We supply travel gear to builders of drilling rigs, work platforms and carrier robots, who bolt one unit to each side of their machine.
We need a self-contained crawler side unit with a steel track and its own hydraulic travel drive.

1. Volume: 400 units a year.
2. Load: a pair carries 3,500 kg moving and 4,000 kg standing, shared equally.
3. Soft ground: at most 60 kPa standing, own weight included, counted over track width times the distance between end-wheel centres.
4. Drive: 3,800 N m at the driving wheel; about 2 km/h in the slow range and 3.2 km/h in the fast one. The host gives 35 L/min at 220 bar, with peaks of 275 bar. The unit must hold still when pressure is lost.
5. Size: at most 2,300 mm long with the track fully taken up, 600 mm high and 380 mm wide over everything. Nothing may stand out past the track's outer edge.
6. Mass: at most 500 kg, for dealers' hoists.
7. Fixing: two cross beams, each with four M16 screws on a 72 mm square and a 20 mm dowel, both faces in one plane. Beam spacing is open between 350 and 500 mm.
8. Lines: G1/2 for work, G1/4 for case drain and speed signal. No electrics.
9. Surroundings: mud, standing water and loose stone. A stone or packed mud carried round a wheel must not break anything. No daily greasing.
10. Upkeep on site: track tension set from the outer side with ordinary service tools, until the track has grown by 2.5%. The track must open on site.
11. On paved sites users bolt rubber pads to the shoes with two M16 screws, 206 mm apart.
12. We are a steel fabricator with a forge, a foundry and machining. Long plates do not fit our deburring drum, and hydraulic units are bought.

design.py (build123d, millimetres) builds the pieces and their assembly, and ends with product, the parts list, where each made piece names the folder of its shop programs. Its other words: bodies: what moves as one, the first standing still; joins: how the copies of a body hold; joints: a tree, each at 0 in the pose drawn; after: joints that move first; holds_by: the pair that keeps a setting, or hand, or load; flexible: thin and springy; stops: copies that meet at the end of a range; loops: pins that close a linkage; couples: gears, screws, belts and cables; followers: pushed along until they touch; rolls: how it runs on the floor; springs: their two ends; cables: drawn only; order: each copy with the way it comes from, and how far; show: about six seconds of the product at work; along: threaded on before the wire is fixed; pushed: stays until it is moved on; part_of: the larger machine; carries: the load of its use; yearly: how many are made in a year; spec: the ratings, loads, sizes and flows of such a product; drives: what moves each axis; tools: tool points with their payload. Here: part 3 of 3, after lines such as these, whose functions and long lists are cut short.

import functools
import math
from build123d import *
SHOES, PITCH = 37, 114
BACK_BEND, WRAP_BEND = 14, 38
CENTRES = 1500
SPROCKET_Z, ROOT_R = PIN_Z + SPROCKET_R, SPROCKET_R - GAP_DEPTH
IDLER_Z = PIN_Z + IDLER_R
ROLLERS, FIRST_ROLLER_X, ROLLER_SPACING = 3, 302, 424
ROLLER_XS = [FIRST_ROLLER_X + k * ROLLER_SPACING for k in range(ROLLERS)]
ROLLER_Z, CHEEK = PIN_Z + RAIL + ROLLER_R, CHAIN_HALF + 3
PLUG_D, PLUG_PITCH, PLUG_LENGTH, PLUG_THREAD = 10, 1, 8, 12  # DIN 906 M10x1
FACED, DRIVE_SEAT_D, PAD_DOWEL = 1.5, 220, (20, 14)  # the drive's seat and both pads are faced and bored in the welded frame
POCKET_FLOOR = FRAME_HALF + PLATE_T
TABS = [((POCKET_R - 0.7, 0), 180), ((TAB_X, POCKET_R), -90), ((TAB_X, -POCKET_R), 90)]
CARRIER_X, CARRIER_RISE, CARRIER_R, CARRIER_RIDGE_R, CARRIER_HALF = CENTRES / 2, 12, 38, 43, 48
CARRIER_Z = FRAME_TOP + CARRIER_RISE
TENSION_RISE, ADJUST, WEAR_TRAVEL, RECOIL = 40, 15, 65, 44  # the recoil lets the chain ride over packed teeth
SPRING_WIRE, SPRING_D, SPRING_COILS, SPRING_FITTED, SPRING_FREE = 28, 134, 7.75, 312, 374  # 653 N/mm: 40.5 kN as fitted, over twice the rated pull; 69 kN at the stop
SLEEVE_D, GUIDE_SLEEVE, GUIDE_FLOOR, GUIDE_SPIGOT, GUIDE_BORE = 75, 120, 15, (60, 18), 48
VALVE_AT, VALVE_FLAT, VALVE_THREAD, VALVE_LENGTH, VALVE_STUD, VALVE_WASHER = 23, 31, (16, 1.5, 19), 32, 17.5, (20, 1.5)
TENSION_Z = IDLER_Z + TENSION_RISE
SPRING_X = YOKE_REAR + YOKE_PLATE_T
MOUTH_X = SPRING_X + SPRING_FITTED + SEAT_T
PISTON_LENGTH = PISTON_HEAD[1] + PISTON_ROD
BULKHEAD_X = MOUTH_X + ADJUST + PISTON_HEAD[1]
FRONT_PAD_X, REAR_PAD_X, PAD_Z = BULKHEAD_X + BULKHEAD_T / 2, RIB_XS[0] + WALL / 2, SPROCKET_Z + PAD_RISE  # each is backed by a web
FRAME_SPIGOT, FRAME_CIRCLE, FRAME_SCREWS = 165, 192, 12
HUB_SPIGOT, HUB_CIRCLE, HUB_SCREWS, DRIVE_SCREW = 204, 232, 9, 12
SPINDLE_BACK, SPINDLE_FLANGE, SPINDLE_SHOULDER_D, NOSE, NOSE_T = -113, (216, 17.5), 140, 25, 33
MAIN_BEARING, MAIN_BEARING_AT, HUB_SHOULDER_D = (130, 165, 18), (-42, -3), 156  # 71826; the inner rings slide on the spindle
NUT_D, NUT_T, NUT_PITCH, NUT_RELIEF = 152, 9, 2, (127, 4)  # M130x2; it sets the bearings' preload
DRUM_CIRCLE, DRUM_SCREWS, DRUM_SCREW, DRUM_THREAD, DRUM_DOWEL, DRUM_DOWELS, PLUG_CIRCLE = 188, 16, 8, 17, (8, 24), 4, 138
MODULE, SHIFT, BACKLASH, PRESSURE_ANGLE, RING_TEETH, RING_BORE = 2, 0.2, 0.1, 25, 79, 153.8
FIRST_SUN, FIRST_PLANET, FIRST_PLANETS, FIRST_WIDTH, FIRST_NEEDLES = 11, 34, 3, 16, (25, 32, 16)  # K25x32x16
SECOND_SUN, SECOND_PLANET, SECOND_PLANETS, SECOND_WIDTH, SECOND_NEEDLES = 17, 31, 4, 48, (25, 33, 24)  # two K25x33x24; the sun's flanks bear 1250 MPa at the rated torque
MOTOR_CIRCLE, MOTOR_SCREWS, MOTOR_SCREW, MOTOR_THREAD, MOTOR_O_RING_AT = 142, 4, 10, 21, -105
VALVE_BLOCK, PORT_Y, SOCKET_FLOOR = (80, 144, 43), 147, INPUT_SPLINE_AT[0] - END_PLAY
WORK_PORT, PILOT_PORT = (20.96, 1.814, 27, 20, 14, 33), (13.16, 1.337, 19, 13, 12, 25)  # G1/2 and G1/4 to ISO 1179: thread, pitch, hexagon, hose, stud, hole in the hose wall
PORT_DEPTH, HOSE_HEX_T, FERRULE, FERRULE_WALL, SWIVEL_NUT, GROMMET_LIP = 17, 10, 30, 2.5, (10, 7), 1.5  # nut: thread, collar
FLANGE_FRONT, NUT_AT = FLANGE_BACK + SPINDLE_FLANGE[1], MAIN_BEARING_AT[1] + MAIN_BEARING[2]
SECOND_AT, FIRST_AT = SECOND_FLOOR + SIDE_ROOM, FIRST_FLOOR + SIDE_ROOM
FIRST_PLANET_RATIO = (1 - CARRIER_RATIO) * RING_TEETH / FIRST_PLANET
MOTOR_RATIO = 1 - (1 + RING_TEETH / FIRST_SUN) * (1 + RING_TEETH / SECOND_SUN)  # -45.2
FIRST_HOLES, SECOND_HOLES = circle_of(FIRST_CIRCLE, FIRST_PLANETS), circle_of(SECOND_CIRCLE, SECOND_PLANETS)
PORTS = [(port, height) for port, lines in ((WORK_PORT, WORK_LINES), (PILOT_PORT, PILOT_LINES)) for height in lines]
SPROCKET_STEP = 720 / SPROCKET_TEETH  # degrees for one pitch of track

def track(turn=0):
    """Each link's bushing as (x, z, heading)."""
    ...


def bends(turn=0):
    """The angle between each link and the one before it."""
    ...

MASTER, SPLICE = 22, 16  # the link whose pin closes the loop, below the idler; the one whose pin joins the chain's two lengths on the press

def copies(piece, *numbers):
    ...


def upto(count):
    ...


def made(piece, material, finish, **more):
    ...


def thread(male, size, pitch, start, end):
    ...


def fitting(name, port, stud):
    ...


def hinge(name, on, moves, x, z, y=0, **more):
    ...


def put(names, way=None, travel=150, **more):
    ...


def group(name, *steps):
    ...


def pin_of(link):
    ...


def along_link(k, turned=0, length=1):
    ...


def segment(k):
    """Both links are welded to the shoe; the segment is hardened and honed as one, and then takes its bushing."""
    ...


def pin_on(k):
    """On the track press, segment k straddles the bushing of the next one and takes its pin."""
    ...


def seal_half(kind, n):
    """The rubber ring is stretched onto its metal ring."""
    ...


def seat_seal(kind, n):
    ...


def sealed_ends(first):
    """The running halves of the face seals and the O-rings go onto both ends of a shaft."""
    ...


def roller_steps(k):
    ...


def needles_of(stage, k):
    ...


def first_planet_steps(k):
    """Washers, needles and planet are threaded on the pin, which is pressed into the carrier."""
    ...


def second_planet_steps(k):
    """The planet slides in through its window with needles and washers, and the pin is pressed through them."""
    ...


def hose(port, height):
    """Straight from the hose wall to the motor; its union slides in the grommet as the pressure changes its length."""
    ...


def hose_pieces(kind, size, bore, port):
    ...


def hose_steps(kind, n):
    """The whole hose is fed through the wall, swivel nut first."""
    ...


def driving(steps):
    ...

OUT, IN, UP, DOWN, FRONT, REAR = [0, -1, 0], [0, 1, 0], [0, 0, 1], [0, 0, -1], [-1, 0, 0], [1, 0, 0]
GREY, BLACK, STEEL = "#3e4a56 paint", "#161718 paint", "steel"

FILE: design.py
S355, C45, ALLOY, CASE, IRON = "structural steel S355", "steel C45", "alloy steel 42CrMo4", "case-hardening steel 16MnCr5", "ductile iron"
MOTOR = "plug-in axial piston motor, two-speed 28/17 cm3, 220 bar, 275 bar peak, with counterbalance valve and spring-applied disc brake"
FACE_SEAL, MAIN_SEAL, BEARING = "floating metal face seal with toric rings 48x64x20", "floating metal face seal with toric rings 144x170x26", "angular contact ball bearing 71826, 130x165x18"
RECOIL_SPRING = (f"compression spring DIN 2096, wire {SPRING_WIRE}, outer diameter {SPRING_D}, free length {SPRING_FREE}, {SPRING_COILS} active coils, "
                 "51CrV4, hot-coiled, oil-quenched, ends ground, shot-peened and preset")
LINES = [(kind, n) for kind in ("Work", "Pilot") for n in (1, 2)]
SEALS = [*[("Running", n, "Idler wheel-1" if n < 3 else f"Roller shell-{(n - 1) // 2}") for n in upto(2 + 2 * ROLLERS)],
         *[("Standing", n, f"Yoke block-{n}" if n < 3 else f"Roller collar-{n - 2}") for n in upto(2 + 2 * ROLLERS)],
         ("Running main", 1, "Hub-1"), ("Standing main", 1, "Seal carrier-1")]  # each half, and its housing
IN_WHEELS = ("Bush", "Running seal ring", "Running toric ring")
STEPS_A_PITCH = 12
SHOW_STEPS = [*range(1, 2 * STEPS_A_PITCH), *range(2 * STEPS_A_PITCH, -2 * STEPS_A_PITCH, -1), *range(-2 * STEPS_A_PITCH, 1)]
NOSE_LINK = min(upto(SHOES), key=lambda k: track()[k - 1][0] + track()[k % SHOES][0])
PINS = [(x, z) for x, z, _ in track()]

product = {
    "name": "Crawler side unit with steel track",
    "yearly": 400,
    "part_of": "tracked undercarriage",
    "pieces": {
        **made("Shoe", ALLOY, BLACK), **made("Left link", ALLOY, BLACK), **made("Right link", ALLOY, BLACK),
        **made("Bushing", CASE, "blackened steel"), **made("Track pin", ALLOY, "blackened steel"), **made("Master pin", ALLOY, "blackened steel"),
        **made("Frame beam", S355, GREY), **made("Inner wall", S355, GREY), **made("Guide rail", S355, GREY), **made("Bulkhead", S355, GREY), **made("Rib", S355, GREY),
        **made("Drive plate", S355, GREY), **made("Motor guard", S355, GREY), **made("Hose wall", S355, GREY), **made("Cover tab", S355, GREY),
        **made("Motor cover", S355, GREY), **made("Mounting pad", S355, GREY), **made("Carrier saddle", S355, GREY), **made("Fork gusset", S355, GREY), **made("Roller seat", S355, GREY),
        **made("Carrier clamp", S355, BLACK), **made("Carrier shaft", C45, "blackened steel"), **made("Carrier roller", C45, BLACK), **made("Carrier cap", C45, BLACK),
        **made("Roller shell", ALLOY, BLACK), **made("Roller shaft", ALLOY, STEEL), **made("Roller collar", C45, BLACK),
        **made("Idler wheel", ALLOY, BLACK), **made("Idler axle", ALLOY, STEEL), **made("Yoke block", "cast steel", BLACK), **made("Yoke plate", S355, BLACK),
        **made("Spring guide", S355, BLACK), **made("Spring seat", S355, BLACK),
        **made("Grease cylinder", C45, BLACK), **made("Piston", C45, "chrome"),
        **made("Spindle", IRON, BLACK, threads=[thread(True, MAIN_BEARING[0], NUT_PITCH, (0, 0, NOSE), (0, 0, NUT_AT))]),
        **made("Bearing nut", C45, STEEL, threads=[thread(False, MAIN_BEARING[0], NUT_PITCH, (0, 0, 0), (0, 0, NUT_T))]),
        **made("Seal carrier", IRON, BLACK), **made("Hub", IRON, BLACK), **made("Sprocket", ALLOY, BLACK), **made("Thrust plate", "phosphor bronze", "bronze"),
        **made("Ring gear", ALLOY, BLACK), **made("Drive cover", IRON, "#202022 paint"), **made("Fixed carrier", ALLOY, STEEL), **made("First carrier", ALLOY, STEEL),
        **made("Second planet", CASE, STEEL), **made("Second planet pin", CASE, STEEL), **made("Second sun", CASE, STEEL),
        **made("First planet", CASE, STEEL), **made("First planet pin", CASE, STEEL), **made("Input sun", CASE, STEEL),

        "Motor case": {"bought": MOTOR, "finish": BLACK, "material": "cast iron", "grams": 8800,
                       "threads": [thread(False, *port[:2], (-VALVE_BLOCK[0] / 2, height, -PORT_Y), (PORT_DEPTH - VALVE_BLOCK[0] / 2, height, -PORT_Y)) for port, height in PORTS]},
        "Motor rotor": {"bought": MOTOR, "finish": STEEL, "material": "steel", "grams": 2400},
        "Main bearing inner": {"bought": BEARING, "finish": STEEL, "material": "steel", "grams": 480},
        "Main bearing outer": {"bought": BEARING, "finish": STEEL, "material": "steel", "grams": 320},
        "Recoil spring": {"bought": RECOIL_SPRING, "finish": BLACK, "material": "spring steel", "grams": 14100},
        "First needle bearing": {"bought": "needle roller and cage bearing K25x32x16", "finish": STEEL, "material": "steel", "grams": 27},
        "Second needle bearing": {"bought": "needle roller and cage bearing K25x33x24", "finish": STEEL, "material": "steel", "grams": 39},
        **{f"{stage} thrust washer": {"bought": "hardened thrust washer AS2542, 25x42x1", "finish": STEEL, "material": "steel"} for stage in ("First", "Second")},
        "Sun bush": {"bought": "flanged bronze bush 28x32x10", "finish": "bronze", "material": "bronze"},
        "Carrier bearing inner": {"bought": "BEARING 6205"}, "Carrier bearing outer": {"bought": "BEARING 6205"},
        # The bushes are bronze on a steel back
        "Bush": {"bought": "flanged bimetal bush 35x39x26 with oil grooves", "finish": "bronze", "material": "bronze", "grams": 55},
        "Running seal ring": {"bought": FACE_SEAL, "finish": STEEL, "material": "cast iron", "grams": 55},
        "Standing seal ring": {"bought": FACE_SEAL, "finish": STEEL, "material": "cast iron", "grams": 55},
        "Running main seal ring": {"bought": MAIN_SEAL, "finish": STEEL, "material": "cast iron", "grams": 380},
        "Standing main seal ring": {"bought": MAIN_SEAL, "finish": STEEL, "material": "cast iron", "grams": 380},
        **{f"{kind} toric ring": {"bought": FACE_SEAL, "finish": "black rubber", "material": "rubber NBR"} for kind in ("Running", "Standing")},
        **{f"{kind} main toric ring": {"bought": MAIN_SEAL, "finish": "black rubber", "material": "rubber NBR"} for kind in ("Running", "Standing")},
        "Lip seal": {"bought": "rotary shaft seal with dust lip DIN 3760 AS 30x52x7", "finish": "black rubber", "material": "rubber NBR", "grams": 18},
        "Shaft O-ring": {"bought": "ORING 26x2.5", "material": "rubber NBR"}, "Drum O-ring": {"bought": "ORING 168x2.5", "material": "rubber NBR"},
        "Motor O-ring": {"bought": "ORING 116x2.5", "material": "rubber NBR"}, "Spindle O-ring": {"bought": "ORING 136x2.5", "material": "rubber NBR"},
        "Wiper": {"bought": "press-in rod wiper 60x68x7", "finish": "black rubber", "material": "rubber NBR", "grams": 11},
        "Valve washer": {"bought": "copper sealing washer DIN 7603 A 16x20x1.5", "finish": "copper", "material": "copper"},
        "Piston seal": {"bought": "piston seal 60x52x6, 400 bar", "finish": "black rubber", "material": "rubber NBR", "grams": 5},
        "Wear ring": {"bought": "split guide band 60x57x10, fabric and resin", "finish": "brown plastic", "material": "phenolic laminate", "grams": 4, "flexible": True},

        "Grease valve": {"bought": "track adjuster valve M16x1.5 with check ball", "finish": "zinc steel", "material": "steel",
                         "threads": [thread(True, *VALVE_THREAD[:2], (0, 0, 0), (0, 0, -VALVE_STUD)),
                                     thread(False, PLUG_D, PLUG_PITCH, (0, 0, VALVE_LENGTH), (0, 0, VALVE_LENGTH - PLUG_LENGTH))]},
        "Grease nipple": fitting("grease nipple DIN 71412 A M10x1", (PLUG_D, PLUG_PITCH), 5.5),
        "Oil plug": fitting("taper screw plug DIN 906 M10x1", (PLUG_D, PLUG_PITCH), PLUG_LENGTH),
        **hose_pieces("Work", "G1/2", "DN12", WORK_PORT), **hose_pieces("Pilot", "G1/4", "DN6", PILOT_PORT),
        "Axle pin": {"bought": "spring pin ISO 8752 8x50", "finish": "blackened steel", "material": "spring steel"},
        "Keeper pin": {"bought": "spring pin ISO 8752 4x30", "finish": "blackened steel", "material": "spring steel"},
        "Circlip": {"bought": "circlip DIN 471 25x1.2", "finish": "blackened steel", "material": "spring steel", "flexible": True},
        "Dowel": {"bought": "spring pin ISO 8752 8x24", "finish": "blackened steel", "material": "spring steel"},
        "Lock pin": {"bought": "spring pin ISO 8752 4x16", "finish": "blackened steel", "material": "spring steel"},
        "Stem nut": {"bought": "ISO7040 M20"}, "Stem washer": {"bought": "heavy washer DIN 7349 M20, 21x44x8", "finish": "zinc steel", "material": "steel"},
        "Lock washer": {"bought": "wedge-lock washer pair M12, 13x19.5x2", "finish": "blackened steel", "material": "steel"},
        # Hexagon bolts are class 10.9 and socket screws 12.9, all set with thread locker
        "Roller bolt": {"bought": "ISO4017 M16x35", "finish": GREY}, "Roller washer": {"bought": "ISO7089 M16", "finish": GREY}, "Cover bolt": {"bought": "ISO4017 M8x12"},
        "Clamp screw": {"bought": "ISO4762 M10x35"},
        "Motor screw": {"bought": "ISO4762 M10x30"}, "Yoke screw": {"bought": "ISO4762 M12x45"}, "Spindle screw": {"bought": "ISO4762 M12x35"},
        "Sprocket screw": {"bought": "ISO4762 M12x30", "finish": "blackened steel"}, "Drum screw": {"bought": "ISO4762 M8x100", "finish": "blackened steel"},
    },
    "bodies": {
        "frame": ["Frame beam-1"],
        "sprocket": ["Sprocket-1", "Hub-1", "Ring gear-1", "Drive cover-1", "Thrust plate-1", "Running main seal ring-1", "Running main toric ring-1", *copies("Main bearing outer", 1, 2),
                     *copies("Drum O-ring", 1, 2), *copies("Oil plug", 5, 6), *copies("Lock washer", *upto(HUB_SCREWS)), *copies("Sprocket screw", *upto(HUB_SCREWS)),
                     *copies("Drum screw", *upto(DRUM_SCREWS)), *copies("Dowel", *upto(DRUM_DOWELS))],
        "motor": ["Motor rotor-1", "Input sun-1"],
        "first carrier": ["First carrier-1", "Second sun-1", *copies("First planet pin", *upto(FIRST_PLANETS)), *copies("First thrust washer", *upto(2 * FIRST_PLANETS))],
        **{f"{stage.lower()} planet {k}": [f"{stage} planet-{k}", *needles_of(stage, k)] for stage, count in (("First", FIRST_PLANETS), ("Second", SECOND_PLANETS)) for k in upto(count)},
        "cylinder": ["Grease cylinder-1", "Wiper-1", "Spring seat-1", "Stem washer-1", "Stem nut-1", "Recoil spring-1"],
        "yoke": ["Yoke plate-1", "Spring guide-1", "Idler axle-1", "Oil plug-4", *copies("Yoke screw", *upto(4)),
                 *[name for piece in ("Yoke block", "Axle pin", "Standing seal ring", "Standing toric ring", "Shaft O-ring") for name in copies(piece, 1, 2)]],
        "idler": ["Idler wheel-1", *[name for piece in IN_WHEELS for name in copies(piece, 1, 2)]],
        **{f"roller {k}": [f"Roller shell-{k}", f"Oil plug-{k}", *[name for piece in IN_WHEELS for name in copies(piece, 2 * k + 1, 2 * k + 2)]] for k in upto(ROLLERS)},
        "carrier roller": ["Carrier roller-1", "Carrier cap-1", "Oil plug-7", "Lip seal-1", *copies("Carrier bearing outer", 1, 2)],
        **{f"segment {k}": [f"Shoe-{k}", f"Left link-{k}", f"Right link-{k}", f"Bushing-{k}", pin_of(k), *["Keeper pin-1"] * (k == MASTER)] for k in upto(SHOES)},
    },
    "joins": [
        # MAG fillet welds; the cover's tabs are welded from behind, so that the cover lies flat
        # The saddle is welded round its ears and along its whole inboard face, from below too, before the inner wall goes on
        *[[name, "Frame beam-1", "weld"] for name in ["Inner wall-1", *copies("Guide rail", 1, 2), "Bulkhead-1", *copies("Rib", 1, 2), "Carrier saddle-1", *copies("Fork gusset", 1, 2), *copies("Roller seat", 1, 3, 5)]],
        *[[name, "Inner wall-1", "weld"] for name in [*copies("Guide rail", 3, 4), "Bulkhead-1", *copies("Rib", 1, 2), "Drive plate-1", "Mounting pad-1", "Fork gusset-2", *copies("Roller seat", 2, 4, 6)]],
        *[[name, "Bulkhead-1", "weld"] for name in copies("Fork gusset", 1, 2)],
        ["Drive plate-1", "Frame beam-1", "weld"], ["Motor guard-1", "Drive plate-1", "weld"], ["Hose wall-1", "Drive plate-1", "weld"], ["Hose wall-1", "Motor guard-1", "weld"],
        *[[name, "Motor guard-1", "weld"] for name in copies("Cover tab", *upto(len(TABS)))], ["Spring guide-1", "Yoke plate-1", "weld"],
        *[[f"{side} link-{k}", f"Shoe-{k}", "weld"] for k in upto(SHOES) for side in ("Left", "Right")],
        *[[f"Bushing-{k}", f"{side} link-{k}", "press"] for k in upto(SHOES) for side in ("Left", "Right")],
        *[[pin_of(k), f"{side} link-{k}", "press"] for k in upto(SHOES) for side in ("Left", "Right")],
        ["Keeper pin-1", "Master pin-1", "press"], ["Wiper-1", "Grease cylinder-1", "press"],
        *[[f"{kind} grommet-{n}", other, "press"] for kind, n in LINES for other in (f"{kind} union-{n}", "Hose wall-1")],
        *[[f"Bush-{n}", wheel, "press"] for kind, n, wheel in SEALS if kind == "Running"],
        # The metal rings of a face seal float on their rubber rings, whose squeeze drives them and presses them together
        *[[f"{kind} toric ring-{n}", other, "press"] for kind, n, housing in SEALS for other in (f"{kind} seal ring-{n}", housing)],
        *[[f"Roller collar-{n}", f"Roller shaft-{(n + 1) // 2}", "press"] for n in upto(2 * ROLLERS)],
        *[[f"Axle pin-{n}", f"Yoke block-{n}", "press"] for n in (1, 2)],
        ["Carrier shaft-1", "Carrier clamp-1", "clamp"], ["Carrier cap-1", "Carrier roller-1", "press"], ["Lip seal-1", "Carrier roller-1", "press"],
        *[[f"Carrier bearing outer-{n}", "Carrier roller-1", "press"] for n in (1, 2)],
        *[[f"Main bearing outer-{n}", "Hub-1", "press"] for n in (1, 2)], *[[f"Dowel-{n}", other, "press"] for n in upto(DRUM_DOWELS) for other in ("Hub-1", "Ring gear-1")],
        ["Seal carrier-1", "Spindle-1", "press"], ["Fixed carrier-1", "Spindle-1", "press"], ["Lock pin-1", "Fixed carrier-1", "press"], ["Sun bush-1", "Fixed carrier-1", "press"],
        ["Second sun-1", "First carrier-1", "press"],
        *[[f"{stage} planet pin-{k}", holder, "press"] for stage, count, holder in (("First", FIRST_PLANETS, "First carrier-1"), ("Second", SECOND_PLANETS, "Fixed carrier-1")) for k in upto(count)],
    ],
    "joints": [
        hinge("sprocket", "frame", "sprocket", CENTRES, SPROCKET_Z),
        hinge("motor", "frame", "motor", CENTRES, SPROCKET_Z, -NOSE + NOSE_T),
        hinge("first carrier", "frame", "first carrier", CENTRES, SPROCKET_Z, -SECOND_AT),
        *[hinge(f"first planet {k}", "first carrier", f"first planet {k}", CENTRES + x, SPROCKET_Z + z, -FIRST_AT - FIRST_WIDTH / 2) for k, (x, z) in enumerate(FIRST_HOLES, 1)],
        *[hinge(f"second planet {k}", "frame", f"second planet {k}", CENTRES + x, SPROCKET_Z + z, -SECOND_AT - SECOND_WIDTH / 2) for k, (x, z) in enumerate(SECOND_HOLES, 1)],
        # Grease, shut in by the valve's ball, holds the setting. The stroke is 80 mm, 65 of them for a chain worn by 3%; a new chain ends it sooner, with the spring at its stop
        {"name": "tension", "type": "slide", "on": "frame", "moves": "cylinder", "at": [MOUTH_X, 0, TENSION_Z], "axis": FRONT, "range": [-ADJUST, RECOIL], "after": {"recoil": -RECOIL}, "holds_by": "load"},
        # The yoke slides in the frame's rails, and the cylinder only carries its spring and its stops
        {"name": "recoil", "type": "slide", "on": "cylinder", "moves": "yoke", "at": [SPRING_X + GUIDE_SLEEVE, 0, TENSION_Z], "axis": FRONT, "range": [-RECOIL, 0]},
        hinge("idler", "yoke", "idler", 0, IDLER_Z),
        *[hinge(f"roller {k}", "frame", f"roller {k}", x, ROLLER_Z) for k, x in enumerate(ROLLER_XS, 1)],
        hinge("carrier roller", "frame", "carrier roller", CARRIER_X, CARRIER_Z),
        hinge("track seat", "sprocket", "segment 1", *PINS[0], range=[-SPROCKET_STEP, 1]),
        *[hinge(f"track hinge {k}", f"segment {k - 1}", f"segment {k}", *PINS[k - 1], limp=True, range=[-BACK_BEND - bend, WRAP_BEND - bend])
          for k, bend in enumerate(bends(), 1) if k > 1],
    ],
    "loops": [{"between": [f"segment {SHOES}", "segment 1"], "at": [PINS[0][0], 0, PINS[0][1]], "axis": OUT}],
    "followers": [{"joint": "track seat", "between": ["Bushing-1", "Sprocket-1"], "pushed": True}],
    "stops": [{"joint": "tension", "at": -ADJUST, "between": ["Grease cylinder-1", "Piston-1"]}, {"joint": "tension", "at": RECOIL, "between": ["Idler wheel-1", f"Left link-{NOSE_LINK}"]},
              {"joint": "recoil", "at": -RECOIL, "between": ["Spring guide-1", "Grease cylinder-1"]}, {"joint": "recoil", "at": 0, "between": ["Spring guide-1", "Stem washer-1"]}],
    "springs": [{"copy": "Recoil spring-1", "from": ["yoke", [SPRING_X, 0, TENSION_Z]], "to": ["cylinder", [SPRING_X + SPRING_FITTED, 0, TENSION_Z]]}],
    "couples": [
        *[{"follows": f"second planet {k}", "drive": "sprocket", "ratio": RING_TEETH / SECOND_PLANET, "between": [f"Second planet-{k}", "Ring gear-1"]} for k in upto(SECOND_PLANETS)],
        {"follows": "first carrier", "drive": "second planet 1", "ratio": -SECOND_PLANET / SECOND_SUN, "between": ["Second sun-1", "Second planet-1"]},
        *[{"follows": f"first planet {k}", "drive": "sprocket", "ratio": FIRST_PLANET_RATIO, "between": [f"First planet-{k}", "Ring gear-1"]} for k in upto(FIRST_PLANETS)],
        {"follows": "motor", "drive": "first planet 1", "ratio": MOTOR_RATIO / FIRST_PLANET_RATIO, "between": ["Input sun-1", "First planet-1"]},
    ],
    # 28 cm3 at 220 bar give 98 N m; through 45.2 to 1 at 86% that is 3800 N m, and 4723 N m at the 275 bar peak. 35 L/min give 2 km/h, or 3.2 km/h on 17 cm3.
    # The torques are those of the slow range, and the speed that of the fast one
    "drives": [{"joint": "sprocket", "by": ["Motor case-1", "Motor rotor-1"], "rated": 3800, "peak": 4723, "speed": 270, "brake": True}],
    # It runs on its own track, so no wheel touches the floor
    "rolls": {"along": FRONT, "wheels": []},
    # Half of what a pair carries, moving and standing. The host's two cross beams bring the load in and keep the unit upright
    "tools": [{"on": "Mounting pad-1", "at": [FRONT_PAD_X, POCKET_FLOOR - FACED, PAD_Z], "payload_kg": 1750}],
    "carries": [{"on": ["Mounting pad-1", "Drive plate-1"], "newtons": 19600}],
    # Supply: the host's pump, 35 L/min at 220 bar, through its travel valve; nothing on the unit is electric.
    # Work lines A and B (DN12, G1/2) reach the motor through its counterbalance valve, which also releases the brake.
    # The upper small line is the case drain, the lower the two-speed pilot (DN6, G1/4).
    # The host's stop button centres the travel valve: the pressure drops and the brake's springs close it.
    "cables": [hose(port, height) for port, height in PORTS],
    "order": [
        put("Frame beam-1"), put("Bulkhead-1", DOWN, 260), put(copies("Rib", 1, 2), DOWN, 260), put("Fork gusset-1", DOWN, 260), put(copies("Guide rail", 1, 2), IN, 60),
        put(copies("Roller seat", 1, 3, 5), IN, 30), put("Carrier saddle-1", UP, 50),
        group("inner wall", put("Inner wall-1"), put("Fork gusset-2", OUT, 40), put(copies("Guide rail", 3, 4), OUT, 40), put(copies("Roller seat", 2, 4, 6), OUT, 30)), put("@inner wall", IN, 60),
        put("Mounting pad-1", IN, 40), put("Drive plate-1", IN, 40), put("Motor guard-1", IN, 40), put("Hose wall-1", IN, 80), put(copies("Cover tab", *upto(len(TABS))), IN, 30),
        *[seal_half(kind, n) for kind, n, _ in SEALS],
        *[step for k in upto(ROLLERS) for step in roller_steps(k)],

        # Bearings and seal are pressed by their outer rings into the shell, which stands on the anvil; the shaft then slides through the inner rings
        group("carrier roller", put("Carrier roller-1"), put(["Carrier bearing inner-2", "Carrier bearing outer-2"], OUT, 50), put(["Carrier bearing inner-1", "Carrier bearing outer-1"], IN, 50),
              put("Lip seal-1", IN, 30), put("Carrier shaft-1", IN, 100), put("Circlip-1", OUT, 30), put("Carrier cap-1", OUT, 20), put("Oil plug-7", OUT, 20)),
        put("@carrier roller", UP, 80), put("Carrier clamp-1", UP, 50), put(copies("Clamp screw", 1, 2), UP, 50),

        *[group(f"yoke block {n}", put(f"Yoke block-{n}"), seat_seal("Standing", n)) for n in (1, 2)],
        group("idler", put("Idler wheel-1"), put("Bush-1", OUT, 50), put("Bush-2", IN, 50), put("Idler axle-1", OUT, 170), *sealed_ends(1), put("@yoke block 1", OUT, 60),
              put("@yoke block 2", IN, 60), put(copies("Axle pin", 1, 2), UP, 170), put("Oil plug-4", OUT, 20)),
        group("front seat", put("Yoke plate-1"), put("Spring guide-1", REAR, 30)),
        group("piston", put("Piston-1"), put(copies("Wear ring", 1, 2), FRONT, 90), put("Piston seal-1", FRONT, 30)),
        # A press holds the spring short while the nut goes on
        group("tensioner", put("Grease cylinder-1"), put("Wiper-1", REAR, 20), put("Spring seat-1", FRONT, 280), put("Recoil spring-1", FRONT, 280), put("@front seat", FRONT), put("Stem washer-1", FRONT),
              put("Stem nut-1", FRONT), put("@piston", REAR), put("@idler", FRONT, 40), put(copies("Yoke screw", *upto(4)), REAR, 50)),
        put("@tensioner", FRONT, 700), put("Valve washer-1", OUT, 100), put("Grease valve-1", OUT, 100), put("Grease nipple-1", OUT, 60),

        group("first stage", put("First carrier-1"), put("Second sun-1", IN, 30), *[step for k in upto(FIRST_PLANETS) for step in first_planet_steps(k)]),
        group("second stage", put("Fixed carrier-1"), put("Sun bush-1", OUT, 80), *[step for k in upto(SECOND_PLANETS) for step in second_planet_steps(k)], put("Lock pin-1", IN, 50)),
        group("ring gear", put("Ring gear-1"), put("Drum O-ring-1", IN, 20), put("Drum O-ring-2", OUT, 20)),
        group("drive cover", put("Drive cover-1"), put("Thrust plate-1", IN, 20)),
        # The bearings are pressed into the hub by their outer rings; the nut is set by the hub's drag before any gear goes in
        group("hub", put("Hub-1"), put(["Main bearing inner-1", "Main bearing outer-1"], IN, 50), put(["Main bearing inner-2", "Main bearing outer-2"], OUT, 60), seat_seal("Running main", 1),
              put(copies("Dowel", *upto(DRUM_DOWELS)), OUT, 30)),
        group("drive", put("Spindle-1"), put("Spindle O-ring-1", OUT, 110), put("Seal carrier-1", OUT, 120), seat_seal("Standing main", 1), put("@hub", OUT, 100),
              put("Bearing nut-1", OUT, 50), put("@second stage", OUT, 70), put("@ring gear", OUT, 70), put("@first stage", OUT, 110), put("Input sun-1", OUT), put("@drive cover", OUT, 30),
              put(copies("Drum screw", *upto(DRUM_SCREWS)), OUT, 110), put(copies("Oil plug", 5, 6), OUT, 20)),
        put("@drive", OUT, 220), put(copies("Spindle screw", *upto(FRAME_SCREWS)), IN, 100),
        put("Sprocket-1", OUT, 160), put(copies("Lock washer", *upto(HUB_SCREWS)), OUT, 140), put(copies("Sprocket screw", *upto(HUB_SCREWS)), OUT, 140),
        group("motor", put(["Motor case-1", "Motor rotor-1"]), put("Motor O-ring-1", OUT, 130)),
        put("@motor", IN, 200), put(copies("Motor screw", *upto(MOTOR_SCREWS)), IN, 90),
        *[step for line in LINES for step in hose_steps(*line)], put("Motor cover-1", IN, 30), put(copies("Cover bolt", *upto(len(TABS))), IN, 30),

        # The chain is pinned together on the track press, wound round the wheels, and closed by the master pin alone
        *[segment(k) for k in upto(SHOES)],
        group("short length", put(f"@segment {MASTER}"), *[step for k in range(MASTER - 1, SPLICE, -1) for step in pin_on(k)]),
        group("track chain", put(f"@segment {SPLICE}"), *[step for k in (*range(SPLICE - 1, 0, -1), *range(SHOES, MASTER, -1)) for step in pin_on(k)],
              put("@short length", FRONT, 300), put(pin_of(SPLICE), OUT, 200)),
        put("@track chain", in_place="wound"), put("Master pin-1", OUT), put("Keeper pin-1", along_link(MASTER), 40),
    ],
    "show": [*[{"move": driving(steps), "seconds": 0.05, "steady": True} for steps in SHOW_STEPS],
             {"move": {"recoil": -RECOIL}, "seconds": 0.3}, {"move": {"recoil": 0}, "seconds": 0.3}, {"move": {"tension": -ADJUST}, "seconds": 0.5}, {"move": {"tension": 0}, "seconds": 0.5}],
    "spec": {"grams": 375000, "size": [2030, None, 485],
             "loads": [{"in": "Grease cylinder-1", "bar": 270}, {"joint": "sprocket", "newton_metres": 3800}],
             "flows": [{"of": "grease", "bar": 270, "in": [BULKHEAD_X - VALVE_AT, -VALVE_FLAT - VALVE_WASHER[1] - VALVE_LENGTH - 9, TENSION_Z], "out": [BULKHEAD_X - PISTON_LENGTH - 10, 0, TENSION_Z], "bore": 1.5}],
             "mates": [["Drive plate-1", "PCD 192"], ["Sprocket-1", "PCD 232"], ["Work union-1", "G1/2"], ["Pilot union-1", "G1/4"]]},
}
